Hello,

We sell radio-controlled toys under our own label and have them made under contract. For next season we want a palm-sized quadcopter with caged rotors, for beginners who fly in the living room. It has no camera and carries nothing. We plan 200,000 a year.

It should hold its height without help from the pilot, hover for 4.5 minutes on a charge and still climb when the battery is getting low. One finger switches it on, and a light shows its state. It flies with our existing 2.4 GHz handset and charges within 90 minutes from the USB micro-B lead that we already pack. The owner must be able to renew the battery.

The aircraft has to fit a tray of 120 x 120 x 40 mm and weigh no more than 50 g. Children will grab it, so a flat hand or a wall must not reach the blades from above or from the side. It should bear a 10 N finger on top of a cage, a 20 N squeeze on a cage with the blades still free, and a 30 N thumb on the highest part of the body. It should also survive a fall of 1 m onto a hard floor. EN 71-1 and EN 62115 apply.

Red comes first and blue follows, so a change of colour should touch few parts and no tools.

The set sells for 25 euros with its handset. That leaves about 7 euros for the finished aircraft, ex works. How and where the parts are made is up to you.

Kind regards,
Product management, toys

---

**Lift from a palm's width**

Thrust and mass decide whether this flies at all, so I start there. I aim for 36 g, but a tally of the pieces comes nearer 44 g, and I rate the rotors against the heavier figure.

The 120 mm tray tempts me toward big propellers. Two cages that touch could each be 60 mm across and hold a 52 mm propeller. Against 35 mm that is 2.2 times the disc area, and the ideal hover power falls by a third. But such a propeller wants to turn slowly, so each small motor needs a pair of gears and a second shaft, and no width is left between the cages for a body. At 7 euros I won't buy eight gears. I take 35 mm propellers pressed straight onto the motor shafts, with the rotors 59 mm apart along the body and 60 mm across it. With top rings 44.4 mm across, the plan comes to 103 x 104 mm.

The price also settles the motor. A brushless motor needs six switches, so four need 24; a brushed one needs a single MOSFET. I choose coreless brushed motors, 7 x 16 mm, two for each direction, and accept that brushes wear.

At full thrust each rotor should lift 15.5 g at 32,000 rpm and take 0.73 mN m. At 0.56 mN m per ampere plus 0.1 A idle, that is 1.4 A. The winding needs 1.9 V against its back EMF and 1.1 V for its 0.8 ohm, so about 3.1 V with the switch and shunt. I allow 5.8 A for all four, and 0.09 ohm in cell and leads takes 0.5 V of the 3.7, which leaves 3.2 V. So 4 x 15.5 = 62 g lifts 44 g, a ratio of 1.4. With hot windings and 3.5 V at the cell I expect 1.2.

Hovering takes 3.4 A, or 12.6 W. A 3.7 V, 0.3 Ah cell lasts 0.3 / 3.4 x 60 = 5.3 minutes when run flat and only 4.2 with a fifth left in it. Its 25 C rating allows 7.5 A.

**A cage that has to open**

Each propeller is enclosed all round, and it has to be pressed down onto its shaft from above. The openings in the lattice are less than 25 mm long, too small for a 35 mm propeller. At the side, the shaft's tip stands only 1.9 mm below the top of the windows, so a hub 6 mm high can't slide in over it. A one-piece frame therefore can't be assembled. I split the frame at the top of the ducts, 24.7 mm above the floor.

The split also makes the moulds simple. The side windows are open at the top of the lower frame, and the upper frame's rings close them. The notch for the charge socket works the same way. Both frames then come out of plain moulds that open along z.

The lower frame is polypropylene with 0.8 mm walls, because it has to bend. Each motor is pushed down into a socket with a 6.9 mm seat and four crush ribs, and three clips hook 0.65 mm over its edge. A clip is 3.4 mm long and about 0.75 mm thick, so snapping it strains the root by 1.5 x 0.75 x 0.65 / 3.4², about 6%. PP takes that once; ABS would whiten or break. Each clip stands over a slit, so steel from below can form its hook. The sockets run on down to the floor as four feet.

The upper frame is a PC/ABS blend, which is stiffer than PP and tougher than plain ABS. Eight 1.3 mm pegs press into six-sided holes in the outer posts, and two screws hold the sides. In the middle of a crown a finger lands on its cross bar, 20 mm long and 1.6 mm wide. With loose ends, 10 N gives 10 x 20 / 4 = 50 N mm. At 1.7 mm deep the bar would see about 65 MPa, and even this blend bears only about 50; at 2.5 mm it sees 30. A finger can also land on the bars round it, so all of the crown's bars are 2.5 mm deep.

The blade tips run 2.2 mm inside the posts. The lumps that hold the pegs come closer, but they lie above the tips.

**The slim body between the ducts**

Only 18 mm is left between the ducts, so things are stacked. The cell is the heaviest bought part. It lies in the middle, below the level of the ducts, to keep the centre of mass between the rotors. The flight board lies over it, 75.5 mm long, 29 mm over its wings and 0.8 mm thick. The board carries the gyro, the radio, a 31 mm quarter-wave antenna wire, the charger and a barometer that holds the height. Rotor wash would upset the barometer, so open-cell foam under a bar of the upper frame covers it.

EN 62115 wants the cell behind a fastener that needs a tool and can't get lost. A door in the belly hooks in at the tail and shuts with a captive screw. The cell's plug and socket hang on leads and come out through a hatch in the bay's roof, so the owner never pushes a plug into the board.

The motor leads run up a groove in each socket, along a channel in the arm and through a notch in the duct's wall to keyed plugs. Pairs of ribs 1.15 mm apart pinch the two 0.6 mm wires.

Two canopies cover the spine, each with a tongue under the cross band and one screw from below. Those screws also clamp the board beside its switch and its USB socket. The canopies are ABS and the propellers PP, and only these carry colour. Blue therefore needs new granulate and no new tool. The flat canopy includes the button as a springy tongue, which saves a part. Its stem stands only 0.2 mm off the switch, so the heights of switch, solder and stem must be held closely.

At 200,000 a year every plastic piece is injection moulded. The two foam pads are die cut.

**Putting it together**

The motors go in first, then the board with its two screws, then the motor plugs. The propellers are pressed on while the motors' rear caps are backed up through the feet. The lamp window drops into the nose, the upper frame is pressed down and screwed, and the canopies follow. The cell and its door come last. The price of the closed cage is service: changing a propeller means opening the battery door, undoing four more screws and pulling the upper frame off its pegs.

**Against the brief**

- Size: met, 103 x 104 x 35 mm in a tray of 120 x 120 x 40 mm.
- Mass: met as drawn, about 44 g of the 50 g by tally, though over my own 36 g aim. The closer bars and the larger cell have to share the 6 g that are left, so the tally must be done again with them.
- Hover of 4.5 minutes: missed; on paper it lasts 4.2 minutes with a fifth of the charge left, so the cell must grow.
- Climb on a low battery: 1.2 times the weight by estimate; to be measured on a thrust stand.
- Height hold, one-finger start, state light and handset: provided for; to be tested with the firmware, and so is the button's neck, which bends near the limit of ABS and must be made longer if it whitens.
- Charging: 0.3 Ah at 0.25 A is 72 minutes, about 80 with the tail of the charge; to be tested.
- Battery renewal: met, with one screw and one plug.
- Flat hand or wall: met. The rings stand 4.7 mm outside the blade tips and the crowns about 7.5 mm above the blades.
- A single finger: missed. A finger poked through a crown, the lattice's sloping sides, a side window or, from below, between the spokes can still reach a blade. The firmware is to stop a blocked rotor after 0.2 s, but by then the blade has struck. All these openings need closer bars that keep a child's finger out, at some cost in lift, and the toy tests must judge that.
- 10 N on a crown: 30 MPa in its longest bar, even with loose ends, where the blend bears about 50. To be tested.
- 20 N squeeze: to be tested. I estimate that the blades stay free. A top ring 1.6 mm wide might reach yield locally at 15 to 20 N, so it is 2.2 mm wide, which raises 15 N to about 15 x (2.2 / 1.6)² = 28 N. The added width lies outside, because an inner lip would leave hollows under the lattice's feet that no steel can reach.
- 30 N thumb: about 28 MPa in the arched canopy by estimate; the path down through the spokes to the feet is to be tested.
- Fall of 1 m: to be tested. It brings 0.4 J, and a landing on a rim may whiten or crack a top ring. Its edges could cut a child, so the upper frame is of the tougher PC/ABS blend, at a higher price, and drops onto every rim must prove it.
- EN 71-1 and EN 62115: missed until the cages keep fingers out; the rest is to be tested.
- Colour: met. Only four mouldings change, two canopies and two kinds of propeller, and they keep their moulds.
- 7 euros: not costed; bought parts, moulding and assembly have to be priced before release. Direct drive, brushed motors, moulds without side cores and a button moulded into its canopy all serve it.

**Cages too open for children**

The model that follows has neither the closer bars nor the larger cell yet, and both hold up its release. The bars' spacing, their mass and the lift they cost have to be worked out together, and then the hover time again. Even without them, 4.5 minutes with a fifth left takes 3.4 x 4.5 / 60 / 0.8 = 0.32 Ah. The larger cell adds mass of its own, needs room in the bay and must still charge within 90 minutes.

design.py (build123d, millimetres) builds the pieces and their assembly, and ends with product, the parts list, where each made piece names the folder of its shop programs. Its other words: bodies: what moves as one, the first standing still; joins: how the copies of a body hold; joints: a tree, each at 0 in the pose drawn; flexible: thin and springy; followers: pushed along until they touch; cables: drawn only; order: each copy with the way it comes from, and how far; show: about six seconds of the product at work; limbs: a latch, tab or flap that bends as part of its piece; yearly: how many are made in a year; spec: the ratings, loads, sizes and flows of such a product; turn: leaves its place by turning; drives: what moves each axis; balances: it walks, flies, swims or balances; tolerances: datums, sizes and fits that matter, by piece. Part 1 of 2:

FILE: design.py
"""Mini caged quadcopter: two black frames, two red canopies, four direct-drive rotors, a flight board and one cell."""

import functools
import math

from build123d import *


# Rotors. x runs along the canopy toward its arched end.
ROTOR_X, ROTOR_Y = 29.5, 30
CORNERS = [(1, 1), (1, -1), (-1, -1), (-1, 1)]  # rotors 1 to 4; 1 and 3 turn clockwise
BLADE_ANGLES = [55, 4, 96, 110]

# Moulding
DRAFT = 0.6
SHUT_OFF = 4  # where steel shuts on steel
PP_WALL, ABS_WALL = 0.8, 1
PLAY = 0.15  # between moulded pieces
ROOT_R = 0.4  # at the roots of bosses and towers

# Levels
BELLY_Z = 3.1
FLOOR_Z = 13  # underside of the tub and the lower rings, parting of the lower frame
FLOOR_TOP = FLOOR_Z + PP_WALL
SEAM_Z = 20.5  # seam in the wall under each shoulder
DECK_Z, DECK_TOP = 24.7, 26  # the deck and the top rings

# Cage; angles are for rotor 1, from x
CAGE_ANGLE = 51  # its line of symmetry
DUCT_IN, DUCT_OUT = 20, 21
LOWER_RING_IN, LOWER_RING_TOP = 19.7, 15
TOP_RING_OUT = 22.2  # makes the ring 2.2 wide, to bear a squeeze
POST_HALF, WINDOW_END = 10.5, 90.5  # each window runs between these angles from the post
DUCT_SEAM_Z, DUCT_SEAM_TURN, DUCT_STEP = 15.7, 115, 0.11  # the seam runs on round each duct as a step, and drops at this angle from the post
LUG_SPREAD, LUG_W, LUG_Z = 93.5, 2, 12  # two lugs under the lower ring
SPOKE_SPREAD, SPOKE_W, SPOKE_Z0, SPOKE_Z1 = 100, 1.2, 11.8, 14.4
SPOKE_BOSS_R, SPOKE_BOSS_D = 18.9, 3.3
ARM_ANGLE, ARM_W, ARM_TOP, CHANNEL_W = 216, 3.3, 15.2, 1.6
PAD_SPREAD, PAD_D = 114, 1.6
PEG_R, PEG_SPREAD, PEG_D, PEG_GRIP = 19.85, 7, 1.3, 0.1  # two pegs of the top ring enter each post
EYE_Z, EYE_R, EYE_Y = 23, 18.7, (1.15, 3.55)  # their eyes lie above the blades' tips
GUSSET_R, GUSSET_TOP = 17.5, 20  # the gusset between post and spoke ends under them
PINCH_AT, PINCH_GAP = (9.5, 16.5), 1.15  # ribs that hold the leads down in the channel

# Lattice, as (out along the line of symmetry, across, height)
CROWN = [(11.7, 2.8, 34.2), (-4.5, 12.6, 34.9), (-15.9, 4, 33.5)]
CROWN_WINDOWS = [[(10.1, 1.9), (-3.8, 10.3)], [(-5.4, 9.9), (-13.7, 3.5)]]
BAR_T, FLANK_T, BAR_DRAFT = 1.1, 1, 1
CROWN_T = 2.5  # all of the crown's bars are this deep, to bear a finger
FLANK = [(5.9, 6.3, 34.1), (14.4, 14.9, 26), (-1.2, 16.5, 30.2)]  # corners of the triangle on each flank
FLANK_W = 1.5
STRUTS = [((11.1, 3.1, 34), (19.5, 8.1, 26), 1.7, 2.8),  # head, foot, width at each
          ((-4.2, 12.2, 34.6), (1.6, 20.8, 26), 1.8, 1.8),
          ((-15.4, 4.1, 33.3), (-19.3, 7.9, 26), 1.8, 2.2)]
BAR_ROOT = 0.6  # how far a bar runs on into the crown

# Motor: coreless 7 x 16 with a 0.8 shaft
MOTOR_D, MOTOR_L, MOTOR_TOP = 7, 16, 17.8
SHAFT_D, SHAFT_OUT = 0.8, 5
MOTOR_CAP_D, MOTOR_LEAD_D = 5.7, 0.6  # the leads are AWG 28
SOCKET_D, SOCKET_TOP, SOCKET_GRIP = 8.8, 16.4, 0.1
SOCKET_BAND = 0.12  # the bore and its ribs may come out so much smaller but no larger, since a warm motor widens them
SLIT_W, SLIT_TOP, SLIT_DRAFT, SLIT_TURNS = 2, 11, 2.2, (-90, 0, 90)
LEDGE_D, GROOVE_R, SEAT_L, BORE_DRAFT = 5.4, 4.8, 1, 0.7
RIB_D, RIB_TOP, RIB_TURNS = 0.6, 13.5, (45, 130)  # four crush ribs, at these angles to each side, keep the can from turning
CLIP_ROOT, CLIP_Z, CLIP_H, CLIP_BARB = 14.5, MOTOR_TOP + 0.1, 0.95, 0.65  # a clip over the can above each slit

# Propeller
HUB_D, HUB_Z, HUB_H, HUB_DOME, HUB_PARTING = 6.6, 18.6, 5.2, 0.9, 0.75
HUB_BORE, HUB_GRIP, HUB_SKIRT = 0.85, 0.1, 0.65  # the skirt ends above the clips
BLADE_T, BLADE_CAMBER, BLADE_MID = 0.8, 0.06, 2.9  # between nose and tail a blade keeps the moulder's least wall for PP, 0.7, with a margin
BLADE_NOSE, BLADE_TAIL, BLADE_LAND = 0.6, 1.2, 0.25  # lengths of the round leading edge and of the bevel that thins the trailing edge to its land
BLADE = [(2.5, 4.4, 36), (5, 7.4, 30), (8, 8.4, 26), (12, 7.4, 22), (15.3, 5.8, 18), (16.8, 4.8, 17), (17.5, 3.2, 16)]  # radius, chord, pitch angle

# Body
SIDE_Y, RIM_Y = 31.8, 32.1
POD_Y, POD_Z = 23, 15.8  # from here the floor rises to the side wall, which starts this high
SLOT_Y, SLOT_W, SLOT_L, SLOT_PITCH = 18.2, 2, 8, 3.1  # six slots under each shoulder air the board and the barometer
TUB_X0, TUB_X1, TUB_HALF = -37, 37.6, 13
NOSE_HALF = 9.1
NOSE = [(-32, 8.5), (-39.5, FLOOR_Z), (-41.6, 18.5)]  # chin and nose, from the belly up
HULL_X0, HULL_HALF, RAMP_X0, RAMP_X1 = -32, 9.9, 25.6, 35.6  # the belly
SPINE_HALF, SPINE_DRAFT, SPINE_X0 = 9.3, 3, -31
SHOULDER = [(30.5, 26.7), (21, 28.1), (11.7, 28.8)]  # its crown, as (y, z)
SHOULDER_R, SHOULDER_DRAFT, SHOULDER_T = 22, 10, 0.9
BAND = [(-7.2, 32.3, 1.1), (-0.1, 32.9, 0.6)]  # x, height at the edge, crown
TIE_X, TIE_W = 3, 4.6  # a bar across the spine ties the two decks together and carries the barometer's foam

# Flat canopy and its button
FLAT_HALF = 8.8
FLAT = [(-7.3, 32.2), (-41.1, 24.1), (-42.7, 21.9), (-42.8, 20.3)]  # its outer line, as (x, z)
FLAT_SLOPE = (FLAT[0][1] - FLAT[1][1]) / (FLAT[0][0] - FLAT[1][0])
BUTTON_X, BUTTON_D, BUTTON_SLOT = -18.5, 5, 0.55
BUTTON_ROOT, BUTTON_NECK = -23.2, 2.3
STEM_D = 1.2
WINDOW_W, WINDOW_Z0, WINDOW_Z1 = 6, 20.3, 21.9
WINDOW_NECK = 4

# Arched canopy: two arcs that meet at its top
ARCH_X0, ARCH_TOP_X, ARCH_TOP_Z, ARCH_X1 = 0, 16, 34.5, 36.8
ARCH_RADII, ARCH_FOOT = (78, 30), DECK_TOP + 0.05
ARCH_HALF, ARCH_CROWN, SKIRT_HALF, SKIRT_H = 9.5, 0.5, 10.6, 2.6
ARCH_T, REST_PITCH = 1.05, 7  # three rests a side stand on the spine's walls
TONGUE_HALF, TONGUE_L = 4, 1.7  # each canopy tucks a tongue under the band

# Cell, bay and door
CELL_L, CELL_W, CELL_T, CELL_X = 32, 17, 7.5, -0.5  # the pouch
CELL_TAB, CELL_ROOM = 3, (0.5, 0.7)  # its protection board, and the room at each end
CELL_END = CELL_X + CELL_L / 2 + CELL_TAB
CELL_LEAD_D, CELL_LEAD_Y, CELL_LEAD_Z = 1.6, 6.7, 6.9  # AWG 22 in silicone, and where it leaves the cell
CELL_PLUG, CELL_SOCKET_L, CELL_PITCH = (6, 6.2, 3.2), 7.5, 2
HATCH_X0, HATCH_HALF = -16, 4.3  # the pair and its leads come out through this opening in the bay's roof
HOOP_X, HOOP_W, HOOP_Z = 11.5, 3, 16.8
CELL_PLUG_Z = HOOP_Z - CELL_PLUG[2] / 2  # the bend of the cell's leads springs the mated pair up against the hoop
VENT_X, VENT_L, VENT_HALF = (-8.5, 3.5), 9, 8.3
GRIP_X, GRIP_GAP = -17.5, 2.9  # two posts pinch the board's leads
BAY_HALF, BAY_X0, BAY_X1 = CELL_W / 2 + 0.5, -31, 23.7
DOOR_T, DOOR_RIB, DOOR_TONGUE_L = 1, 1, 1.6
DOOR_TOP = BELLY_Z + DOOR_T
DOOR_SCREW_X, DOOR_SCREW_D, DOOR_SCREW_L, DOOR_SCREW_HEAD = -22.3, 1.7, 6, (3.2, 1.3)
WAIST_D, WAIST_L, DOOR_HOLE, DOOR_PILOT = 1.2, 2, 1.4, 1.3  # the screw's thread is wider than the door's hole, so it stays in the door
DOOR_GRIP_X, DOOR_GRIP_D, DOOR_GRIP_H = -27.5, 6.2, 1.5  # a ring under the chin, for the fingernail
CELL_PAD, FOAM_CORNER = (20, 10, 2), 1

# Flight board
BOARD_Z, BOARD_T = 18.8, 0.8
BOARD_TOP = BOARD_Z + BOARD_T
BOARD_END = 36.5
BOARD_EDGE = [(-39, 2.3), (-30, 3.2), (-25, 7.6), (-12.3, 7.6), (-10.2, 14.5), (10.2, 14.5), (12.3, 7.6), (BOARD_END, 7.6)]  # one half
BOARD_CORNER = 1
BOARD_SCREWS = [(0, side * 12) for side in (1, -1)]
BOARD_PINS, PIN_D, PIN_HOLE = [(-23.5, -5.6), (34.6, -5.8)], 1.2, 1.45
BOARD_REST = (34.6, 5.8)
SWITCH_X, SWITCH_W, SWITCH_H, SWITCH_BODY_H, SWITCH_TRAVEL = -17, 5.1, 1.5, 1.15, 0.25
PLUNGER_D, PLUNGER_Z = 2, 0.45
STEM_GAP = 0.2  # the canopy's boss stands on the board, so this gap strays only by the switch (0.1), its solder (0.03) and the stem (0.05)
LAMP_X = -37.2
MOTOR_SOCKET_X, MOTOR_SOCKET_Y = 7.3, 14.2  # where the leads leave it
MOTOR_SOCKET, MOTOR_PITCH, MOTOR_PLUG_TOP = (4.2, 4.5, 1.4), 1.2, 1.55
INLET_X, INLET_PITCH = -22.7, 4.6  # the two holes for the leads of the cell's socket
PLUG_GRIP = 0.04
USB_X, USB_SHELL, USB_MOUTH, USB_FLARE = BOARD_END + 0.7, (5, 7.5, 2.45), (6.9, 1.85), 0.25  # USB micro-B, with its mouth in the tail wall
BAROMETER_AT, BAROMETER, BAROMETER_FOAM = (TIE_X, -6.1), (2.5, 2, 0.95), (TIE_W, 6, 5)
ANTENNA_AT, ANTENNA_D, ANTENNA_RISE, ANTENNA_RUN = (26.3, 5.6), 0.6, 10.5, 20

# Screws and their towers
SCREW_D, SCREW_L, HEAD_D, HEAD_H = 1.4, 5, 2.7, 1.15
PILOT_D, PILOT_L, CLEAR_D, BOSS_D = 1.1, 4.7, 1.7, 3
TOWER_BORE, SEAT_T = 3.2, 0.9
NOSE_TOWER, TAIL_TOWER = (-28, 0, BOARD_Z), (28.4, 0, BOARD_Z)  # the canopies' screws also clamp the board, next to its switch and its USB socket
SIDE_TOWERS = [(0, side * 26.5, 21.3) for side in (1, -1)]
TOWERS, COLLAR_H = [*SIDE_TOWERS, NOSE_TOWER, TAIL_TOWER], 0.8
BOARD_CLAMPS = [*BOARD_SCREWS, NOSE_TOWER[:2], TAIL_TOWER[:2]]

MIN, MAX = (Align.CENTER, Align.CENTER, Align.MIN), (Align.CENTER, Align.CENTER, Align.MAX)


def tan(degrees):
    return math.tan(math.radians(degrees))


def polar(r, degrees):
    return r * math.cos(math.radians(degrees)), r * math.sin(math.radians(degrees))


def oblong(x0, x1, y0, y1=None):
    """Corners of a rectangle; with one y, it is that wide to each side."""
    y0, y1 = (-y0, y0) if y1 is None else (y0, y1)
    return [(x0, y0), (x1, y0), (x1, y1), (x0, y1)]


def both_sides(half):
    """A whole outline from its half at +y."""
    return [p[:2] for p in half] + [(p[0], -p[1]) for p in reversed(half)]


def outline(points, plane=Plane.XY):
    area = sum(a[0] * b[1] - a[1] * b[0] for a, b in zip(points, points[1:] + points[:1]))
    with BuildSketch(plane) as sketch:
        Polygon(*(points if area > 0 else points[::-1]), align=None)
    return sketch.sketch


def drafted(points, z0, z1, angle=DRAFT):
    """A prism that has this outline at z0 and narrows toward z1, above or below."""
    with BuildPart() as prism:
        extrude(outline(points), abs(z1 - z0), taper=angle)
        if z1 < z0:
            mirror(about=Plane.XY, mode=Mode.REPLACE)
    return Pos(0, 0, z0) * prism.part


def turned(points):
    """A round body about z from its (radius, z) profile."""
    with BuildPart() as body:
        revolve(outline(points, Plane.XZ), Axis.Z)
    return body.part


def across(points, half):
    """A body of one (x, z) profile, so wide to each side."""
    with BuildPart() as body:
        extrude(outline(points, Plane.XZ), half, both=True)
    return body.part


def pin(d, root, tip, angle=DRAFT):
    """A boss, or the core pin of a hole: d across at its tip, and thicker toward its root."""
    return turned([(0, root), (d / 2 + abs(tip - root) * tan(angle), root), (d / 2, tip), (0, tip)])


def pilot_hole(mouth, way, depth=PILOT_L, d=PILOT_D):
    """Blind hole for a tapping screw, with a lead-in; way is 1 if it runs up from its mouth."""
    r = d / 2 + 0.02
    return turned([(0, mouth), (r + 0.25, mouth), (r, mouth + way * 0.3), (r - depth * tan(DRAFT), mouth + way * depth), (0, mouth + way * depth)])


def boss_root(part, x, y, d, z0, z1):
    """The edges where a boss of about this diameter meets its wall, between two heights."""
    def on_boss(point):
        return abs(math.hypot(point.X - x, point.Y - y) - d / 2 - 0.1) < 0.15 and z0 < point.Z < z1

    return [edge for edge in part.edges() if all(on_boss(edge @ t) for t in (0, 0.3, 0.7, 1)) and (edge % 0.5).Z ** 2 < 0.8]


def four_corners(shape):
    """What is drawn about the axis of rotor 1, mirrored to all four rotors."""
    first = Pos(ROTOR_X, ROTOR_Y) * shape
    second = first.mirror(Plane.XZ)
    return [first, second, second.mirror(Plane.YZ), first.mirror(Plane.YZ)]


ROTORS = [(sx * ROTOR_X, sy * ROTOR_Y) for sx, sy in CORNERS]
SPOKE_BOSSES = [polar(SPOKE_BOSS_R, CAGE_ANGLE + side * SPOKE_SPREAD) for side in (1, -1)]
MOTOR_Z = MOTOR_TOP - MOTOR_L
PEGS = [polar(PEG_R, CAGE_ANGLE + side * PEG_SPREAD) for side in (1, -1)]
USB_NOTCH = (USB_SHELL[1] / 2 + USB_FLARE + PLAY, BOARD_TOP - USB_FLARE - PLAY, BOARD_TOP + USB_SHELL[2] + USB_FLARE + PLAY)  # half its width, floor, roof
FLAT_DROP = ABS_WALL * math.hypot(1, FLAT_SLOPE)  # the flat canopy's thickness, taken upright
LIP_IN = FLAT[3][0] + ABS_WALL + 0.1


def flat_top(x):
    return FLAT[0][1] + FLAT_SLOPE * (x - FLAT[0][0])


def flat_under(x):
    return flat_top(x) - FLAT_DROP


FLAT_INSIDE = [(LIP_IN, FLAT[3][1]), (LIP_IN + 0.1, 21.6), (-40.5, flat_under(-40.5)), (FLAT[0][0], flat_under(FLAT[0][0]))]


def over_flat_seat(half):
    """All that lies above the underside of the flat canopy."""
    x = BAND[0][0]
    return across([(-50, FLAT[3][1]), *FLAT_INSIDE[:3], (x, flat_under(x)), (x - 0.2, 40), (-50, 40)], half)


# ---------------------------------------------------------------- lower frame


def slit_wedge(top):
    """The wedge that a slit is part of, up to this height; it widens toward the foot."""
    spread = (SLIT_TOP + 1) * tan(SLIT_DRAFT)
    return drafted(oblong(MOTOR_D / 2 - 1.5, SOCKET_D, SLIT_W / 2 + spread), -1, top, SLIT_DRAFT)


def socket_slits():
    """Three slits in a motor socket; each runs on as a groove in the bore, up to the barb of its clip."""
    groove = MOTOR_D / 2 + 0.12
    with BuildPart() as under_clip:
        add(slit_wedge(CLIP_Z))
        add(across([(0, SLIT_TOP - 1), (groove + 0.06, SLIT_TOP - 1), (groove, CLIP_ROOT + 0.9), ((MOTOR_D - SOCKET_GRIP) / 2, CLIP_ROOT + 1.6),
                    ((MOTOR_D - SOCKET_GRIP) / 2, CLIP_Z), (0, CLIP_Z)], SLIT_W), mode=Mode.INTERSECT)
    slit = slit_wedge(SLIT_TOP).fuse(under_clip.part)
    return [Rot(0, 0, CAGE_ANGLE + turn) * slit for turn in SLIT_TURNS]


def motor_clip():
    """An arm that presses on the can and hooks over its edge; the groove under it gives its inner face."""
    tip, top = MOTOR_D / 2 - CLIP_BARB, CLIP_Z + CLIP_H
    with BuildPart() as clip:
        add(slit_wedge(top))
        add(across([(tip, CLIP_ROOT), (SOCKET_D / 2 - 0.04, CLIP_ROOT), (SOCKET_D / 2 - 0.1, top), (MOTOR_D / 2 + 0.05, top), (tip, CLIP_Z + 0.2)], SLIT_W), mode=Mode.INTERSECT)
    return clip.part


def peg_socket():
    """A six-sided hole: its flats grip the round peg, and its corners take what they displace"""
    r = (PEG_D - PEG_GRIP) / 2
    with BuildPart() as socket:
        with BuildSketch(Plane.XY.offset(DECK_Z)):
            RegularPolygon(r, 6, major_radius=False, rotation=CAGE_ANGLE + 30)
        extrude(amount=EYE_Z - DECK_Z)
        add(turned([(0, DECK_Z), (r + 0.15, DECK_Z), (r - 0.05, DECK_Z - 0.3), (0, DECK_Z - 0.3)]))
    return socket.part


def post_eye(side):
    """The lump on the inside of a post that a peg's hole lies in, about the cage's line of symmetry"""
    y0, y1 = EYE_Y
    return drafted([(EYE_R, side * y0), (DUCT_IN + 0.4, side * y0), (DUCT_IN + 0.4, side * y1), (EYE_R + 0.3, side * y1), (EYE_R, side * (y1 - 0.7))], EYE_Z, DECK_Z)


def sector(a, b, z0, z1):
    """What lies between two angles from the post, narrowing from z0 to z1."""
    return drafted([(0, 0), polar(35, CAGE_ANGLE + a), polar(35, CAGE_ANGLE + b)], z0, z1, 1)


def duct_wall(inner, top):
    """A ring at the duct's full outer size, with draft on both faces."""
    lean = (top - FLOOR_Z) * tan(DRAFT)
    return turned([(inner, FLOOR_Z), (DUCT_OUT, FLOOR_Z), (DUCT_OUT - lean, top), (inner + lean, top)])


@functools.cache
def cage_base():
    """Duct wall, lower ring, post, spokes, arm and motor socket about the axis of rotor 1."""
    bore, outer = (MOTOR_D - SOCKET_GRIP) / 2, SOCKET_D / 2
    seam = DUCT_OUT - (DUCT_SEAM_Z - FLOOR_Z) * tan(2 * DRAFT)
    rim = seam - (DECK_Z - DUCT_SEAM_Z) * tan(DRAFT)
    with BuildPart() as base:
        add(turned([(LOWER_RING_IN, FLOOR_Z), (DUCT_OUT, FLOOR_Z), (seam, DUCT_SEAM_Z), (seam - DUCT_STEP, DUCT_SEAM_Z), (rim - DUCT_STEP, DECK_Z), (DUCT_IN + 0.03, DECK_Z),
                    (DUCT_IN - 0.09, LOWER_RING_TOP), (LOWER_RING_IN + 0.05, LOWER_RING_TOP)]))
        for inner, top, a, b in ((LOWER_RING_IN, DECK_Z, -30, 30), (DUCT_IN + 0.2, SEAM_Z, DUCT_SEAM_TURN, DUCT_SEAM_TURN + 18)):
            with BuildPart():  # the post, and the wall beside the shoulder up to the seam
                add(duct_wall(inner, top))
                add(sector(a, b, FLOOR_Z - 1, top + 1), mode=Mode.INTERSECT)
        for side in (1, -1):  # two long windows
            add(sector(side * POST_HALF, side * WINDOW_END, DECK_Z + 1, LOWER_RING_TOP), mode=Mode.SUBTRACT)
        for turn in (-SPOKE_SPREAD, 0, SPOKE_SPREAD):
            with Locations(Rot(0, 0, CAGE_ANGLE + turn)):
                for z in (SPOKE_Z0, SPOKE_Z1):
                    add(drafted(oblong(outer - 0.5, DUCT_IN + 0.2, SPOKE_W / 2), FLOOR_Z, z, 3))
        with Locations(*SPOKE_BOSSES):
            r = SPOKE_BOSS_D / 2
            add(turned([(0, SPOKE_Z0 - 0.2), (r - 0.05, SPOKE_Z0 - 0.2), (r, FLOOR_Z), (r - 0.1, ARM_TOP + 0.3), (0, ARM_TOP + 0.3)]))
            add(pin(r - 0.1, SPOKE_Z0 - 1, ARM_TOP - 0.5, 1), mode=Mode.SUBTRACT)
        with Locations(*[Rot(0, 0, CAGE_ANGLE + side * LUG_SPREAD) for side in (1, -1)]):
            add(drafted(oblong(LOWER_RING_IN + 0.1, DUCT_OUT - 0.1, LUG_W / 2), FLOOR_Z, LUG_Z, 3))
        with BuildPart(mode=Mode.PRIVATE) as gusset:
            add(across([(GUSSET_R, FLOOR_Z), (DUCT_IN + 0.2, FLOOR_Z), (DUCT_IN + 0.2, GUSSET_TOP), (LOWER_RING_IN, GUSSET_TOP), (GUSSET_R, SPOKE_Z1)], SPOKE_W))
            add(drafted(oblong(0, DUCT_OUT, SPOKE_W / 2 - 0.08), FLOOR_Z, GUSSET_TOP + 1), mode=Mode.INTERSECT)
        with Locations(Rot(0, 0, CAGE_ANGLE)):
            add([gusset.part, post_eye(1), post_eye(-1)])
        with Locations(*PEGS):
            add(peg_socket(), mode=Mode.SUBTRACT)
        add(turned([(0, 0), (outer - 0.5, 0), (outer - 0.14, 0.4), (outer, FLOOR_Z), (outer - 0.05, SOCKET_TOP), (0, SOCKET_TOP)]))
        with Locations(Rot(0, 0, ARM_ANGLE)):  # the arm is a channel for the leads
            add(drafted(oblong(2, DUCT_IN + 0.5, ARM_W / 2), FLOOR_Z, ARM_TOP, 1))
            add(drafted(oblong(2, GROOVE_R + 0.9, ARM_W / 2), FLOOR_Z, 0))
            add(drafted(oblong(1, DUCT_OUT + 1, CHANNEL_W / 2 + 0.15), DECK_Z + 1, FLOOR_TOP), mode=Mode.SUBTRACT)
            add(drafted(oblong(1, GROOVE_R + 0.1, CHANNEL_W / 2), SOCKET_TOP + 1, -1), mode=Mode.SUBTRACT)  # they come up the socket's side
            with Locations(*[(r, side * (PINCH_GAP / 2 + 0.5)) for r in PINCH_AT for side in (1, -1)]):
                add(pin(1, FLOOR_TOP, ARM_TOP))
        # a short straight seat grips the can's foot, and four straight ribs grip it where the drafted bore is a closed ring
        mouth = bore + (SOCKET_TOP - MOTOR_Z - SEAT_L) * tan(BORE_DRAFT)
        add(turned([(0, 0), (LEDGE_D / 2, 0), (LEDGE_D / 2 + 0.05, MOTOR_Z), (bore, MOTOR_Z), (bore, MOTOR_Z + SEAT_L),
                    (mouth, SOCKET_TOP - 0.4), (mouth + 0.2, SOCKET_TOP), (0, SOCKET_TOP)]), mode=Mode.SUBTRACT)
        with Locations(*[Rot(0, 0, CAGE_ANGLE + turn) for turn in SLIT_TURNS]):
            add(drafted(oblong(2, outer + 1, SLIT_W - 0.1), SOCKET_TOP + 0.1, CLIP_ROOT, 2), mode=Mode.SUBTRACT)
            add(motor_clip())
        with Locations(*[polar(bore + RIB_D / 2 + 0.005, CAGE_ANGLE + side * turn) for turn in RIB_TURNS for side in (1, -1)]):
            add(turned([(0, MOTOR_Z), (RIB_D / 2, MOTOR_Z), (RIB_D / 2, RIB_TOP), (RIB_D / 4, RIB_TOP + 0.8), (0, RIB_TOP + 0.8)]))
        add(socket_slits(), mode=Mode.SUBTRACT)
    return base.part


def pods(inset, half, top):
    """The trough that runs across the body under both shoulders; with an inset, the room in it."""
    y, lean = SIDE_Y - inset, (top - POD_Z) * tan(DRAFT) * (1 if inset else -1)
    side = [(POD_Y - inset / 6, FLOOR_Z + inset), (y, POD_Z + inset * 0.8), (y + lean, top)]
    return Rot(0, 0, 90) * across(side + [(-y, z) for y, z in reversed(side)], half)


def bay_room():
    """The cell's bay, open below."""
    with BuildPart() as room:
        add(drafted(oblong(BAY_X0, BAY_X1 + 1, BAY_HALF), BELLY_Z - 1, FLOOR_Z))
        add(across([(HULL_X0 - 1, 0), (BAY_X1 + (BELLY_Z + 0.4) * tan(SHUT_OFF), 0), (BAY_X1 - 0.8, FLOOR_TOP + 1), (HULL_X0 - 1, FLOOR_TOP + 1)], TUB_HALF), mode=Mode.INTERSECT)
    return room.part


def tail_room():
    """The inside of the ramp behind the bay, open above; its ledge holds the door's tongue."""
    ledge = BELLY_Z + PP_WALL
    with BuildPart() as room:
        add(drafted(oblong(BAY_X1 - 3, TUB_X1, BAY_HALF - 0.15), FLOOR_TOP + 0.1, BELLY_Z))
        add(across([(BAY_X1 - 0.2, ledge), (RAMP_X0 - 0.35, ledge), (RAMP_X1 - 0.25, FLOOR_TOP + 0.1), (BAY_X1 - 0.95, FLOOR_TOP + 0.1)], TUB_HALF), mode=Mode.INTERSECT)
    return room.part


def nose_room():
    (x0, z0), (x1, z1), (x2, z2) = NOSE
    with BuildPart() as room:
        add(drafted(oblong(x2 - 1, HULL_X0 + 1, NOSE_HALF - PP_WALL - 0.05), DECK_Z + 1, z0))
        add(across([(x0 - 0.1, z0 + 1), (x1 + 0.7, z1 + 0.55), (x2 + PP_WALL, z2 + 0.15), (x2 + PP_WALL - 0.08, DECK_Z + 1), (x0 + 0.1, DECK_Z + 1)], TUB_HALF), mode=Mode.INTERSECT)
    return room.part


def tower_bore(top):
    """The room for a screw's head and the driver, under the top of a tower."""
    return pin(TOWER_BORE, BELLY_Z, top - SEAT_T)


def hatches():
    """The openings in the bay's roof, ahead of the hoop and behind it."""
    top, grow = HOOP_Z + PP_WALL + 0.1, (HOOP_Z - FLOOR_Z) * tan(SHUT_OFF)
    spans = ((HATCH_X0 - grow, HOOP_X - HOOP_W / 2), (HOOP_X + HOOP_W / 2, BAY_X1))
    return [drafted(oblong(x0, x1, HATCH_HALF + grow), top, FLOOR_Z - 0.1, SHUT_OFF) for x0, x1 in spans]


def under_hoop():
    return drafted(oblong(HOOP_X - HOOP_W, HOOP_X + HOOP_W, HATCH_HALF - 0.4), FLOOR_Z - 0.1, HOOP_Z, 2)


def door_boss_pin():
    return Pos(DOOR_SCREW_X, 0) * pilot_hole(DOOR_TOP, 1, DOOR_SCREW_L, DOOR_PILOT)


def door_boss_core():
    """Hollows the boss of the door's screw from above."""
    return Pos(DOOR_SCREW_X, 0) * pin(DOOR_SCREW_D + 0.2, FLOOR_TOP + 0.1, DOOR_TOP + DOOR_SCREW_L + PP_WALL, 1)


def make_lower_frame():
    (chin_x, chin_z), (jaw_x, _), (nose_x, nose_z) = NOSE
    with BuildPart() as frame:
        # the tub: a cross between the four ducts
        add(drafted(oblong(TUB_X0, TUB_X1, TUB_HALF), FLOOR_Z, DECK_Z))
        add(pods(0, ROTOR_X, SEAM_Z))
        add(drafted(oblong(TUB_X0 + PP_WALL, TUB_X1 - PP_WALL, TUB_HALF + 1), DECK_Z + 1, FLOOR_TOP), mode=Mode.SUBTRACT)
        add(pods(PP_WALL, ROTOR_X + 1, SEAM_Z + 1), mode=Mode.SUBTRACT)
        with Locations(*ROTORS):
            Cylinder(DUCT_IN + 0.5, 2 * DECK_Z + 2, mode=Mode.SUBTRACT)
        # nose and chin
        with BuildPart():
            add(drafted(oblong(nose_x - 1, TUB_X0 + 0.5, NOSE_HALF), FLOOR_Z, DECK_Z))
            add(drafted(oblong(nose_x - 1, chin_x + 0.5, NOSE_HALF), FLOOR_Z, chin_z - 1))
            add(across([(chin_x + 0.5, chin_z - 0.3), *NOSE[1:], (nose_x + 0.1, DECK_Z), (chin_x + 0.5, DECK_Z)], TUB_HALF), mode=Mode.INTERSECT)
        # the belly, with a ramp at its tail
        with BuildPart():
            add(drafted(oblong(HULL_X0, TUB_X1, HULL_HALF), FLOOR_Z, BELLY_Z))
            add(across([(HULL_X0 - 1, BELLY_Z), (RAMP_X0, BELLY_Z), (RAMP_X1, FLOOR_Z), (HULL_X0 - 1, FLOOR_Z)], TUB_HALF), mode=Mode.INTERSECT)
        add([nose_room(), bay_room()], mode=Mode.SUBTRACT)
        for side in (1, -1):  # stops next to the door's hinge lead its tongue over the ledge
            add(drafted(oblong(BAY_X1 - 1.7, BAY_X1, side * (BAY_HALF - 2), side * (BAY_HALF + 0.4)), FLOOR_Z, DOOR_TOP + 0.05))
        add(tail_room(), mode=Mode.SUBTRACT)
        # the bay's roof: hatches for the cell's plug, a hoop that keeps it off the board, and vents for the cell's heat
        add(drafted(oblong(HOOP_X - HOOP_W / 2 - 0.2, HOOP_X + HOOP_W / 2 + 0.2, HATCH_HALF - 0.25 + PP_WALL), FLOOR_Z, HOOP_Z + PP_WALL, 3))
        add([under_hoop(), *hatches()], mode=Mode.SUBTRACT)
        with Locations(*[(x, 0) for x in VENT_X]):
            add(drafted(oblong(-VENT_L / 2, VENT_L / 2, VENT_HALF), FLOOR_TOP + 0.1, FLOOR_Z - 0.1, SHUT_OFF), mode=Mode.SUBTRACT)
        with GridLocations(SLOT_PITCH, 2 * SLOT_Y, 6, 2):
            add(drafted(oblong(-SLOT_W / 2, SLOT_W / 2, SLOT_L / 2), FLOOR_TOP + 0.1, FLOOR_Z - 0.1, SHUT_OFF), mode=Mode.SUBTRACT)
        half, sill, _ = USB_NOTCH
        add(drafted(oblong(TUB_X1 - 2, TUB_X1 + 1, half + (DECK_Z + 1 - sill) * tan(DRAFT)), DECK_Z + 1, sill), mode=Mode.SUBTRACT)
        add(over_flat_seat(NOSE_HALF + 0.05), mode=Mode.SUBTRACT)
        add(across(oblong(nose_x - 1, nose_x + 1.5, WINDOW_Z0, DECK_Z), WINDOW_NECK / 2 + PLAY), mode=Mode.SUBTRACT)
        add(four_corners(cage_base()))
        # in the bay: stops for the cell and the door, and the boss for the door's screw
        front, rear = CELL_X - CELL_L / 2 - CELL_ROOM[0], CELL_END + CELL_ROOM[1]
        add(drafted(oblong(front - PP_WALL, front, 6), FLOOR_Z, FLOOR_Z - 4))
        with Locations((0, 4.5), (0, -4.5)):
            add(across([(front - 0.4, FLOOR_Z), (front - 0.4, FLOOR_Z - 3), (front - 3.5, FLOOR_Z)], PP_WALL / 2))
        for side in (1, -1):
            for x, reach, z in ((BAY_X0 + 2.5, 2, DOOR_TOP + DOOR_RIB + 0.05), (rear, 4, FLOOR_Z - 3.7)):
                add(drafted(oblong(x, x + 0.9, side * (BAY_HALF - reach), side * (BAY_HALF + 0.4)), FLOOR_Z, z))
        with Locations((DOOR_SCREW_X, 0)):
            add(pin(2 * DOOR_SCREW_D, FLOOR_Z, DOOR_TOP))
        add([door_boss_pin(), door_boss_core()], mode=Mode.SUBTRACT)
        # hollow towers for the screws that hold the upper frame and the canopies
        ramp = across([(RAMP_X0 - 0.3, BELLY_Z), (RAMP_X1 - 0.3, FLOOR_Z), (TUB_X1, FLOOR_TOP), (TUB_X1, DECK_Z), (BAY_X1, DECK_Z)], TUB_HALF)
        for x, y, top in TOWERS:
            with BuildPart():
                with Locations((x, y)):
                    add(pin(TOWER_BORE + 2 * PP_WALL, BELLY_Z, top + (COLLAR_H if y else 0)))
                add(ramp if x > BAY_X1 else pods(PP_WALL / 2, -TUB_X0, top + 1), mode=Mode.INTERSECT)
            with Locations((x, y)):
                add(tower_bore(top), mode=Mode.SUBTRACT)
                add(pin(CLEAR_D, top - SEAT_T - 0.5, top + 0.5), mode=Mode.SUBTRACT)
                if y:
                    add(pin(BOSS_D + PLAY, top + COLLAR_H + 0.1, top, 10), mode=Mode.SUBTRACT)
        # the board stands on two bosses, two towers, three crosses and two posts under its switch
        with Locations(*BOARD_SCREWS):
            add(pin(BOSS_D, FLOOR_Z, BOARD_Z))
            add(pilot_hole(BOARD_Z, -1), mode=Mode.SUBTRACT)
        for x, y, d in [*[(*at, BOSS_D) for at in BOARD_SCREWS], (*NOSE_TOWER[:2], TOWER_BORE + 2 * PP_WALL)]:
            fillet(boss_root(frame, x, y, d + 0.1, FLOOR_TOP - 0.1, FLOOR_TOP + 0.1), ROOT_R)
        for x, y in (*BOARD_PINS, BOARD_REST):
            with BuildPart():
                for w, l in ((1.3, 0.5), (0.5, 1.3)):  # a cross of ribs
                    add(drafted(oblong(x - w, x + w, y - l, y + l), FLOOR_Z - 2, BOARD_Z))
                add(ramp if x > BAY_X1 else pods(PP_WALL / 2, -TUB_X0, DECK_Z), mode=Mode.INTERSECT)
        for side in (1, -1):
            add(drafted(oblong(GRIP_X - 1.1, GRIP_X + 1.1, side * GRIP_GAP / 2, side * (GRIP_GAP / 2 + 1.1)), FLOOR_Z, BOARD_Z))
        with Locations(*BOARD_PINS):
            add(turned([(0, BOARD_Z), (PIN_D / 2, BOARD_Z), (PIN_D / 2, BOARD_TOP + 0.2), (PIN_D / 2 - 0.2, BOARD_TOP + 0.6), (0, BOARD_TOP + 0.6)]))
    return frame.part


# ---------------------------------------------------------------- upper frame


def lattice_bar(head, foot, head_w, foot_w, depth, third=None):
    """A flat bar with drafted sides. Its top is level across, or lies in one plane with a third point."""
    head, foot = Vector(head), Vector(foot)
    side = (foot - head).cross(Vector(0, 0, 1)).normalized()
    normal = (foot - head).cross(Vector(third) - head if third else side)
    top = Plane(head, z_dir=normal if normal.Z > 0 else -normal)
    root = head + side.cross(Vector(0, 0, 1)) * BAR_ROOT * (head.Z > CROWN[2][2] - BAR_T)
    corners = [root + side * head_w / 2, foot + side * foot_w / 2, foot - side * foot_w / 2, root - side * head_w / 2]
    with BuildPart() as bar:
        add(drafted([(p.X, p.Y) for p in corners], DECK_Z, head.Z, BAR_DRAFT))
        split(bisect_by=top, keep=Keep.BOTTOM)
        split(bisect_by=top.offset(-depth), keep=Keep.TOP)
    return bar.part


@functools.cache
def lattice_members():
    """The six-sided crown with its cross bar, six struts and two triangles, about the cage's line of symmetry."""
    (u0, _, z0), (u1, _, z1), (u2, _, z2) = CROWN
    base, parting = z2 - CROWN_T - 0.1, z2 - 0.3  # the parting meets every strut between its top and its underside
    with BuildPart() as crown:
        for z in (base, z1 + 0.1):
            add(drafted(both_sides(CROWN), parting, z, BAR_DRAFT))
        ridge = [(u0 + 0.1, z0), (u1, z1), (u2 - 0.1, z2)]
        add(across(ridge + [(u, z - CROWN_T) for u, z in reversed(ridge)], DUCT_IN), mode=Mode.INTERSECT)
        for window in CROWN_WINDOWS:
            add(drafted(both_sides(window), z1 + 0.1, base, BAR_DRAFT), mode=Mode.SUBTRACT)
    bars = [lattice_bar(*strut, BAR_T) for strut in STRUTS]
    top, foot, knee = FLANK
    bars += [lattice_bar(a, b, FLANK_W, FLANK_W, FLANK_T, c) for a, b, c in ((top, foot, knee), (top, knee, foot), (knee, foot, top))]
    return [crown.part, *bars, *[bar.mirror(Plane.XZ) for bar in bars]]


@functools.cache
def cage_top():
    """Top ring and lattice about the axis of rotor 1."""
    with BuildPart() as top:
        add(turned([(DUCT_IN - 0.05, DECK_Z), (TOP_RING_OUT, DECK_Z), (TOP_RING_OUT - 0.05, DECK_TOP - 0.2), (TOP_RING_OUT - 0.25, DECK_TOP), (DUCT_IN, DECK_TOP)]))
        with Locations(Rot(0, 0, CAGE_ANGLE)):
            add(lattice_members())
        with Locations(*[polar(DUCT_IN - 0.35, CAGE_ANGLE + side * PAD_SPREAD) for side in (1, -1)]):
            add(pin(PAD_D, DECK_Z, DECK_TOP, 2))
        with Locations(*[polar(DUCT_IN - 0.6, CAGE_ANGLE + side * PAD_SPREAD) for side in (1, -1)]):
            add(pin(1.05, DECK_Z, DECK_Z - 1.5, 1))  # prongs that centre the ring in the duct
        with Locations(*PEGS):  # into the post
            r, tip = PEG_D / 2, EYE_Z + 0.05
            add(turned([(0, DECK_Z + 0.9), (r, DECK_Z + 0.9), (r + 0.08, DECK_Z), (r, DECK_Z - 0.12), (r, tip + 0.15), (r - 0.1, tip), (0, tip)]))
    return top.part


def shoulder(inset=0.0):
    """The raised panel at +y; with an inset, the hollow under it."""
    (y0, z0), (y1, z1), (y2, z2) = SHOULDER
    base, lean = DECK_Z - inset + 0.1, tan(SHOULDER_DRAFT)
    with BuildPart() as panel:
        with BuildSketch(Plane.YZ):
            with BuildLine():
                crown = ThreePointArc((y0 - inset, z0 - inset), (y1, z1 - inset), (y2 + inset, z2 - inset))
                Polyline(crown @ 1, (y2 + inset - (z2 - inset - base) * lean, base), (y0 - inset + (z0 - inset - base) * lean, base), crown @ 0)
            make_face()
        extrude(amount=ROTOR_X - 5, both=True)
        with Locations(ROTORS[0], ROTORS[3]):
            add(pin(2 * (SHOULDER_R + inset - 3 * lean), DECK_TOP + 4, DECK_TOP - 3, SHOULDER_DRAFT), mode=Mode.SUBTRACT)
        if not inset:
            fillet([e for e in panel.edges() if e.bounding_box().min.Z < DECK_TOP < e.bounding_box().max.Z], 0.9)
            fillet(max(panel.faces(), key=lambda f: f.center().Z).edges(), 0.35)
    return panel.part


def under_deck():
    """Cores the deck between the shoulders and the spine to the wall of the rest"""
    with BuildPart() as hollow:
        for side in (1, -1):
            add(drafted(oblong(-ROTOR_X, ROTOR_X, side * SPINE_HALF, side * (TUB_HALF + 1)), DECK_Z - 0.1, DECK_TOP - SHOULDER_T - 0.05, SHOULDER_DRAFT))
        with Locations(*ROTORS):
            Cylinder(SHOULDER_R, 2 * DECK_TOP, mode=Mode.SUBTRACT)
    return hollow.part


def crowned(x, z, crown, half, base):
    """A section across the spine with an arched top, z high at its edges."""
    with BuildSketch(Plane.YZ.offset(x)) as section:
        with BuildLine():
            top = ThreePointArc((-half, z), (0, z + crown), (half, z))
            Polyline(top @ 1, (half, base), (-half, base), top @ 0)
        make_face()
    return section.sketch


def band_body(inset=0.0, ends=0.0):
    with BuildPart() as body:
        (x0, z0, crown0), (x1, z1, crown1) = BAND
        loft([crowned(x0 + ends, z0 - inset - 0.1, crown0 + 0.1, SPINE_HALF + 0.2, DECK_Z - 2), crowned(x1 - ends, z1 - inset - 0.05, crown1 + 0.05, SPINE_HALF + 0.2, DECK_Z - 2)], ruled=True)
    return body.part


def arch_height(x, depth):
    """Height of the line that runs so deep under the arched canopy's edge."""
    r = ARCH_RADII[x > ARCH_TOP_X]
    return ARCH_TOP_Z - r + math.sqrt((r - depth) ** 2 - (x - ARCH_TOP_X) ** 2)


def under_arch(depth, half, x0=ARCH_X0, base=DECK_Z - 2):
    """All that lies under that line, from x0 to the tail."""
    end = ARCH_TOP_X + math.sqrt((ARCH_RADII[1] - depth) ** 2 - (base - ARCH_TOP_Z + ARCH_RADII[1]) ** 2)
    with BuildPart() as body:
        with BuildSketch(Plane.XZ):
            with BuildLine():
                rise = RadiusArc((x0, arch_height(x0, depth)), (ARCH_TOP_X, ARCH_TOP_Z - depth), ARCH_RADII[0] - depth)
                fall = RadiusArc(rise @ 1, (end, base), ARCH_RADII[1] - depth)
                Polyline(fall @ 1, (x0, base), rise @ 0)
            make_face()
        extrude(amount=half, both=True)
    return body.part


SPINE_DROP = 2.35  # the spine's walls end this far under the arched canopy's edge
BAND_LIPS = [flat_under(BAND[0][0]) - 0.05, arch_height(ARCH_X0, 0) - ABS_WALL - 0.1]  # undersides of the band's two lips
BAND_SLOPE = (BAND_LIPS[1] - BAND_LIPS[0]) / (BAND[1][0] - BAND[0][0] - 3)


def spine_room(top):
    return drafted(oblong(TUB_X0 - 3, TUB_X1 - 2.8, SPINE_HALF - ABS_WALL + tan(SPINE_DRAFT)), DECK_Z - 1, top, SPINE_DRAFT)


def over_tie(half, base):
    """The room above the spine's cross bar, from this height up; it widens toward the top."""
    grow = (ARCH_TOP_Z - DECK_Z) * tan(SHUT_OFF)
    with BuildPart() as room:
        add(across([(TIE_X - TIE_W / 2, DECK_Z), (TIE_X + TIE_W / 2, DECK_Z), (TIE_X + TIE_W / 2 + grow, ARCH_TOP_Z), (TIE_X - TIE_W / 2 - grow, ARCH_TOP_Z)], TUB_HALF))
        add(drafted(oblong(TUB_X0, TUB_X1, half), ARCH_TOP_Z, base), mode=Mode.INTERSECT)
    return room.part


TIE_ROOM = SPINE_HALF - ABS_WALL - 0.4  # half the width between the bar's two cheeks


def make_upper_frame():
    (x0, _, _), (x1, _, _) = BAND
    with BuildPart() as frame:
        # the deck between the rings
        add(drafted(oblong(TUB_X0, TUB_X1, TUB_HALF), DECK_Z, DECK_TOP, 2))
        add(drafted(oblong(-ROTOR_X, ROTOR_X, RIM_Y), DECK_Z, DECK_TOP, 2))
        for side in (1, -1):  # skirts down to the seam
            add(drafted(oblong(-12, 12, side * (SIDE_Y - ABS_WALL - 0.15), side * SIDE_Y), DECK_Z, SEAM_Z))
        with Locations(*ROTORS):
            add(turned([(0, SEAM_Z - 1), (DUCT_OUT + 0.2, SEAM_Z - 1), (DUCT_OUT + 0.05, DECK_Z), (DUCT_IN + 0.5, DECK_Z), (DUCT_IN + 0.5, DECK_TOP + 1), (0, DECK_TOP + 1)]), mode=Mode.SUBTRACT)
        add(four_corners(cage_top()))
        # shoulder panels, hollow below, each with a boss for a screw
        add([shoulder(), shoulder().mirror(Plane.XZ)])
        add([shoulder(SHOULDER_T), shoulder(SHOULDER_T).mirror(Plane.XZ)], mode=Mode.SUBTRACT)
        add(under_deck(), mode=Mode.SUBTRACT)
        for x, y, z in SIDE_TOWERS:
            with Locations((x, y)):
                add(pin(BOSS_D, DECK_TOP + 0.6, z))
                add(pilot_hole(z, 1), mode=Mode.SUBTRACT)
        # the spine: two walls that carry the canopies, bridged by the crowned band
        with BuildPart():
            add([band_body(), under_arch(SPINE_DROP, TUB_HALF, x1 - 1), across([(SPINE_X0, DECK_Z - 2), (x0 + 1, DECK_Z - 2), (x0 + 1, flat_under(x0 + 1)), (SPINE_X0, flat_under(SPINE_X0))], TUB_HALF)])
            add(drafted(oblong(TUB_X0, TUB_X1, SPINE_HALF), DECK_Z, ARCH_TOP_Z, SPINE_DRAFT), mode=Mode.INTERSECT)
        with BuildPart(mode=Mode.SUBTRACT):
            add(spine_room(ARCH_TOP_Z))
            with BuildPart(mode=Mode.SUBTRACT):
                add(across([(x0, BAND_LIPS[0]), (x0 + 3, BAND_LIPS[0]), (x1, BAND_LIPS[1]), (x1, ARCH_TOP_Z + 1), (x0, ARCH_TOP_Z + 1)], TUB_HALF))
                add(band_body(ABS_WALL, ABS_WALL), mode=Mode.SUBTRACT)
        with BuildPart():  # the cross bar
            add(over_tie(SPINE_HALF - ABS_WALL + 0.3, DECK_Z))
            add(under_arch(SPINE_DROP, TUB_HALF), mode=Mode.INTERSECT)
            add(over_tie(TIE_ROOM, DECK_Z + ABS_WALL), mode=Mode.SUBTRACT)
        half, _, roof = USB_NOTCH  # a tab closes the notch over the USB socket
        add(drafted(oblong(TUB_X1 - ABS_WALL - 0.15, TUB_X1 - 0.1, half - 0.1), DECK_Z, roof, 1))
        add(over_flat_seat(FLAT_HALF + PLAY), mode=Mode.SUBTRACT)
        add(across(oblong(TUB_X0 - 1, SPINE_X0, DECK_Z - 1, DECK_TOP + 1), FLAT_HALF + PLAY), mode=Mode.SUBTRACT)
    return frame.part


# ---------------------------------------------------------------- canopies, window and door


def keyhole(grow, root):
    """The button's pad and neck, grown by so much."""
    with BuildSketch() as shape:
        with Locations((BUTTON_X, 0)):
            Circle(BUTTON_D / 2 + grow)
        Polygon(*oblong(root, BUTTON_X, BUTTON_NECK / 2 + grow), align=None)
        fillet([v for v in shape.vertices() if root + 0.5 < v.X < BUTTON_X - 1 and abs(v.Y) > 0.5], 1.2 - grow)
    return shape.sketch


STEM_Z = BOARD_TOP + SWITCH_H + STEM_GAP
TONGUE_TOPS = [z - 0.05 for z in BAND_LIPS]
TONGUE_FOOT = TONGUE_TOPS[0] - ABS_WALL - 0.2  # underside of the flat canopy's tongue


def make_flat_canopy():
    rear, tongue_top = FLAT[0][0], TONGUE_TOPS[0]
    with BuildPart() as canopy:
        add(across(FLAT + FLAT_INSIDE, TUB_HALF))
        add(drafted(oblong(FLAT[3][0] - 1, 0, FLAT_HALF + 0.05), FLAT[3][1], FLAT[0][1] + 1), mode=Mode.INTERSECT)
        fillet([e for e in canopy.edges().filter_by(Axis.Y) if any(math.dist((e.center().X, e.center().Z), p) < 0.01 for p in FLAT[1:3])], 0.4)
        chamfer([e for e in canopy.edges() if abs(e.center().Y) > FLAT_HALF - 0.2 and abs(e.center().Z - flat_top(e.center().X)) < 0.01 and e.length > 10], 0.25)
        add(across(oblong(FLAT[3][0] - 1, LIP_IN + 1.2, WINDOW_Z0 - 1, WINDOW_Z1 + PLAY), WINDOW_W / 2 + PLAY), mode=Mode.SUBTRACT)
        # the button: a tongue that a keyhole slot cuts free
        with BuildSketch(Plane.XY.offset(DECK_Z)) as slot:
            add(keyhole(BUTTON_SLOT, BUTTON_ROOT))
            add(keyhole(0, BUTTON_ROOT - 1), mode=Mode.SUBTRACT)
            fillet(slot.vertices().group_by(Axis.X)[0], BUTTON_SLOT / 2 - 0.02)
        extrude(amount=10, mode=Mode.SUBTRACT)
        with Locations((SWITCH_X, 0)):  # its stem
            add(pin(STEM_D, flat_under(SWITCH_X) + 0.3, STEM_Z, 1.5))
        # tongue, guide ribs and screw boss
        add(across([(rear - 1.2, flat_under(rear - 1.2) + 0.3), (rear - 1.1, TONGUE_FOOT), (rear + TONGUE_L, TONGUE_FOOT), (rear + TONGUE_L, tongue_top - 0.3),
                    (rear + TONGUE_L - 0.5, tongue_top), (rear, tongue_top), (rear, flat_under(rear) + 0.3)], TONGUE_HALF))
        for x in (-36, -13):
            with Locations((0, 7.4), (0, -7.4)):
                add(across([(x - 2, flat_under(x - 2) + 0.3), (x - 1.8, flat_under(x - 1.8) - 1), (x + 1.8, flat_under(x + 1.8) - 1), (x + 2, flat_under(x + 2) + 0.3)], ABS_WALL / 2))
        x, y, _ = NOSE_TOWER
        with Locations((x, y)):
            add(pin(BOSS_D, flat_top(x) - 0.5, BOARD_TOP))
            add(pilot_hole(BOARD_TOP, 1, flat_under(x) - BOARD_TOP), mode=Mode.SUBTRACT)
        fillet(boss_root(canopy, x, y, BOSS_D + 0.1, DECK_Z, FLAT[0][1]), ROOT_R)
    return canopy.part

def arch_body(inset=0.0, below=0.0):
    """The arched canopy as a solid down to its skirts' edge, or so far below it; with an inset, the room under it."""
    flare = (SKIRT_HALF - ARCH_HALF) / SKIRT_H
    half, low = ARCH_HALF - inset * (math.hypot(1, flare) - flare), -SKIRT_H - below
    with BuildPart() as body:
        with BuildSketch(Plane.YZ.offset(ARCH_TOP_X).shift_origin((ARCH_TOP_X, 0, ARCH_TOP_Z))) as section:
            with BuildLine():
                top = ThreePointArc((-half, -inset), (0, ARCH_CROWN - inset), (half, -inset))
                Polyline(top @ 1, (half - (low + inset) * flare, low), (-half + (low + inset) * flare, low), top @ 0)
            make_face()
            if not inset:
                fillet(section.vertices().group_by(Axis.Y)[-1], 0.5)
        for r, way, angle in zip(ARCH_RADII, (-1, 1), (16, 55)):
            revolve(section.sketch, Axis((ARCH_TOP_X, 0, ARCH_TOP_Z - r), (0, way, 0)), angle)
    return body.part


def make_arched_canopy():
    lip = TONGUE_TOPS[1]
    with BuildPart() as canopy:
        add(arch_body())
        add(arch_body(ARCH_T, 1), mode=Mode.SUBTRACT)
        add(across(oblong(ARCH_X0, ARCH_X1, ARCH_FOOT, ARCH_TOP_Z + 2), TUB_HALF), mode=Mode.INTERSECT)
        # tongue, rests on the spine's walls and screw boss
        tip, slope = ARCH_X0 - TONGUE_L, BAND_SLOPE
        add(across([(ARCH_X0, lip + 1), (ARCH_X0, lip), (tip, lip - TONGUE_L * slope), (tip, lip - TONGUE_L * slope - ABS_WALL),
                    (ARCH_X0 + ABS_WALL, lip - ABS_WALL + 0.1), (ARCH_X0 + ABS_WALL + 0.1, lip + 1.2)], TONGUE_HALF))
        with BuildPart():
            with Locations((ARCH_TOP_X, 0)), GridLocations(REST_PITCH, 2 * SPINE_HALF - 2.5, 3, 2):
                add(drafted(oblong(-0.6, 0.6, 1.15), ARCH_TOP_Z, DECK_TOP))
            add(under_arch(0.4, TUB_HALF), mode=Mode.INTERSECT)
            add(under_arch(SPINE_DROP, TUB_HALF), mode=Mode.SUBTRACT)
        x, y, _ = TAIL_TOWER
        with BuildPart():
            with Locations((x, y)):
                add(pin(BOSS_D, ARCH_TOP_Z, BOARD_TOP))
            add(under_arch(0.1, TUB_HALF, base=BOARD_Z), mode=Mode.INTERSECT)
        with Locations((x, y)):
            add(pilot_hole(BOARD_TOP, 1, arch_height(x, ARCH_T) - BOARD_TOP), mode=Mode.SUBTRACT)
        fillet(boss_root(canopy, x, y, BOSS_D + 0.15, DECK_TOP, ARCH_TOP_Z), ROOT_R)
    return canopy.part


def make_lamp_window():
    """A clear block in the nose; its neck drops into a notch in the lower frame."""
    wall = NOSE[2][0]
    half = [(FLAT[3][0] - 0.1, WINDOW_W / 2), (wall - 0.1, WINDOW_W / 2), (wall - 0.1, WINDOW_NECK / 2), (wall + PP_WALL + 0.1, WINDOW_NECK / 2),
            (wall + PP_WALL + 0.1, WINDOW_W / 2), (wall + PP_WALL + 1.2, WINDOW_W / 2)]
    with BuildPart() as window:
        extrude(outline(both_sides(half), Plane.XY.offset(WINDOW_Z0)), WINDOW_Z1 - WINDOW_Z0)
        chamfer(window.edges().filter_by(Axis.Y).group_by(Axis.X)[0].sort_by(Axis.Z)[-1], 0.2)
    return window.part


def make_battery_door():
    """Hooks its tongue over the ledge at the tail and swings shut; a captive screw holds it"""
    start, end, ledge, half = BAY_X0 + 0.25, BAY_X1 - PLAY, BELLY_Z + PP_WALL + 0.05, BAY_HALF - 0.2
    with BuildPart() as door:
        add(drafted(oblong(start, end, half), DOOR_TOP, BELLY_Z, 2))
        tip = end + DOOR_TONGUE_L
        add(across([(end - 1.6, DOOR_TOP - 0.2), (end - 0.1, DOOR_TOP - 0.2), (end - 0.1, ledge), (tip - 0.4, ledge), (tip, ledge + 0.3), (tip, ledge + DOOR_T), (end - 1.4, ledge + DOOR_T)], TONGUE_HALF - 0.5))
        for side in (1, -1):  # a rib inside and a skid outside stiffen each edge
            for z0, z1, x0 in ((DOOR_TOP, DOOR_TOP + DOOR_RIB, start + 1.5), (BELLY_Z, BELLY_Z - DOOR_RIB, DOOR_SCREW_X - 2)):
                add(drafted(oblong(x0, end - 5, side * (half - 0.15 - DOOR_T), side * (half - 0.1)), z0, z1))
        with Locations((DOOR_GRIP_X, 0)):
            r, tip = DOOR_GRIP_D / 2, BELLY_Z - DOOR_GRIP_H
            add(turned([(r - DOOR_T - 0.1, BELLY_Z), (r, BELLY_Z), (r - 0.05, tip), (r - DOOR_T - 0.05, tip)]))
        with Locations((-15, 0), (15, 0)), GridLocations(0, 2.8, 1, 5):  # vents
            add(drafted(oblong(-3.7, 3.7, 0.8), BELLY_Z - 0.1, DOOR_TOP + 0.1, SHUT_OFF), mode=Mode.SUBTRACT)
        with Locations((DOOR_SCREW_X, 0, DOOR_TOP)):
            Hole(DOOR_HOLE / 2, DOOR_T)
    return door.part


# ---------------------------------------------------------------- propellers


def blade_points(chord, pitch):
    """Trailing edge, middle and leading edge of a blade's camber line, as (y, z)."""
    (y, z), (ny, nz) = polar(chord / 2, pitch), polar(chord * BLADE_CAMBER, pitch + 90)
    return (-y, BLADE_MID - z), (ny, BLADE_MID + nz), (y, BLADE_MID + z)


def blade_section(r, chord, pitch):
    """A cambered aerofoil with a round nose and a tapered tail."""
    camber = Edge.make_three_point_arc(*blade_points(chord, pitch))
    half, land = [Vector(0, t / math.cos(math.radians(pitch)) / 2) for t in (BLADE_T, BLADE_LAND)]
    with BuildSketch(Plane.YZ.offset(r)) as section:
        with BuildLine():
            for side in (1, -1):
                flank = ThreePointArc(*[camber @ t + half * side for t in (BLADE_TAIL / chord, 0.55, 1 - BLADE_NOSE / chord)])
                TangentArc(camber @ 1, flank @ 1, tangent=(0, side))
                Line(camber @ 0 + land * side, flank @ 0)
            Line(camber @ 0 + land, camber @ 0 - land)
        make_face()
    return section.sketch


def hub_bore():
    """Three flats grip the shaft, and the gaps between them take what it displaces, so that the hub doesn't split"""
    with BuildPart() as bore:
        with BuildSketch():
            Circle(HUB_BORE / 2)
            RegularPolygon((SHAFT_D - HUB_GRIP) / 2, 3, major_radius=False, mode=Mode.INTERSECT)
        extrude(amount=MOTOR_TOP + SHAFT_OUT - HUB_Z)
        add(turned([(0, 0), (HUB_BORE / 2 + 0.15, 0), (HUB_BORE / 2 - 0.1, 0.35), (0, 0.35)]))
    return bore.part


@functools.cache
def make_anticlockwise_propeller():
    r = HUB_D / 2
    with BuildPart() as blade:
        loft([blade_section(*row) for row in BLADE])
    with BuildPart() as propeller:
        with BuildSketch(Plane.XZ):
            with BuildLine():
                rim = Polyline((0, 0), (r - 1.2, 0), (r - 1.2, HUB_SKIRT), (r - 0.05, HUB_SKIRT), (r, HUB_PARTING), (r, BLADE_MID + 1.4), (r - 0.05, HUB_H - 0.3), (r - 0.35, HUB_H), (r - 0.7, HUB_H))
                dome = TangentArc((0, HUB_H + HUB_DOME), rim @ 1, tangent=(1, 0))
                Line(dome @ 0, rim @ 0)
            make_face()
        revolve(axis=Axis.Z)
        with PolarLocations(0, 3):
            add(blade.part)
        # a ring of air keeps the hub's walls even
        add(turned([(1.25, 0), (r - 0.9, 0), (r - 1, HUB_H - 0.8), (1.3, HUB_H - 0.8)]), mode=Mode.SUBTRACT)
        add(hub_bore(), mode=Mode.SUBTRACT)
    return propeller.part


def make_clockwise_propeller():
    with BuildPart() as propeller:
        add(make_anticlockwise_propeller())
        mirror(about=Plane.XZ, mode=Mode.REPLACE)
    return propeller.part


# ---------------------------------------------------------------- board and foam


def make_flight_board():
    with BuildPart() as board:
        with BuildSketch() as plan:
            add(outline(both_sides(BOARD_EDGE)))
            fillet(plan.vertices(), BOARD_CORNER)
            for places, d in ((BOARD_CLAMPS, CLEAR_D), (BOARD_PINS, PIN_HOLE)):
                with Locations(*places):
                    Circle(d / 2, mode=Mode.SUBTRACT)
        extrude(amount=BOARD_T)
    return board.part


def foam_pad(length, width, thickness):
    with BuildPart() as pad:
        with BuildSketch():
            RectangleRounded(length, width, FOAM_CORNER)
        extrude(amount=thickness)
    return pad.part


def make_cell_pad():
    return foam_pad(*CELL_PAD)


def make_barometer_foam():
    return foam_pad(*BAROMETER_FOAM)


# ---------------------------------------------------------------- bought parts


def make_motor_can():
    """Steel shell with its bearing tube, two sintered bushes and the ring magnet; the front face is at z = 0."""
    r, bush, cap = MOTOR_D / 2, SHAFT_D / 2 + 0.02, MOTOR_CAP_D / 2
    with BuildPart() as can:
        add(turned([(bush, 0.4), (1.2, 0.4), (1.2, 0), (r, 0), (r, -MOTOR_L), (cap, -MOTOR_L), (cap, -MOTOR_L + 2.4), (r - 0.35, -MOTOR_L + 2.4), (r - 0.35, -0.4),
                    (1.1, -0.4), (1.1, -1.4), (2.3, -1.4), (2.3, -11.6), (bush, -11.6), (bush, -10.2), (0.7, -10.2), (0.7, -1.2), (bush, -1.2)]))
        fillet([e for e in can.edges().filter_by(GeomType.CIRCLE) if abs(e.radius - r) < 0.01 and abs(e.center().Z) < 0.01], 0.3)
    return can.part
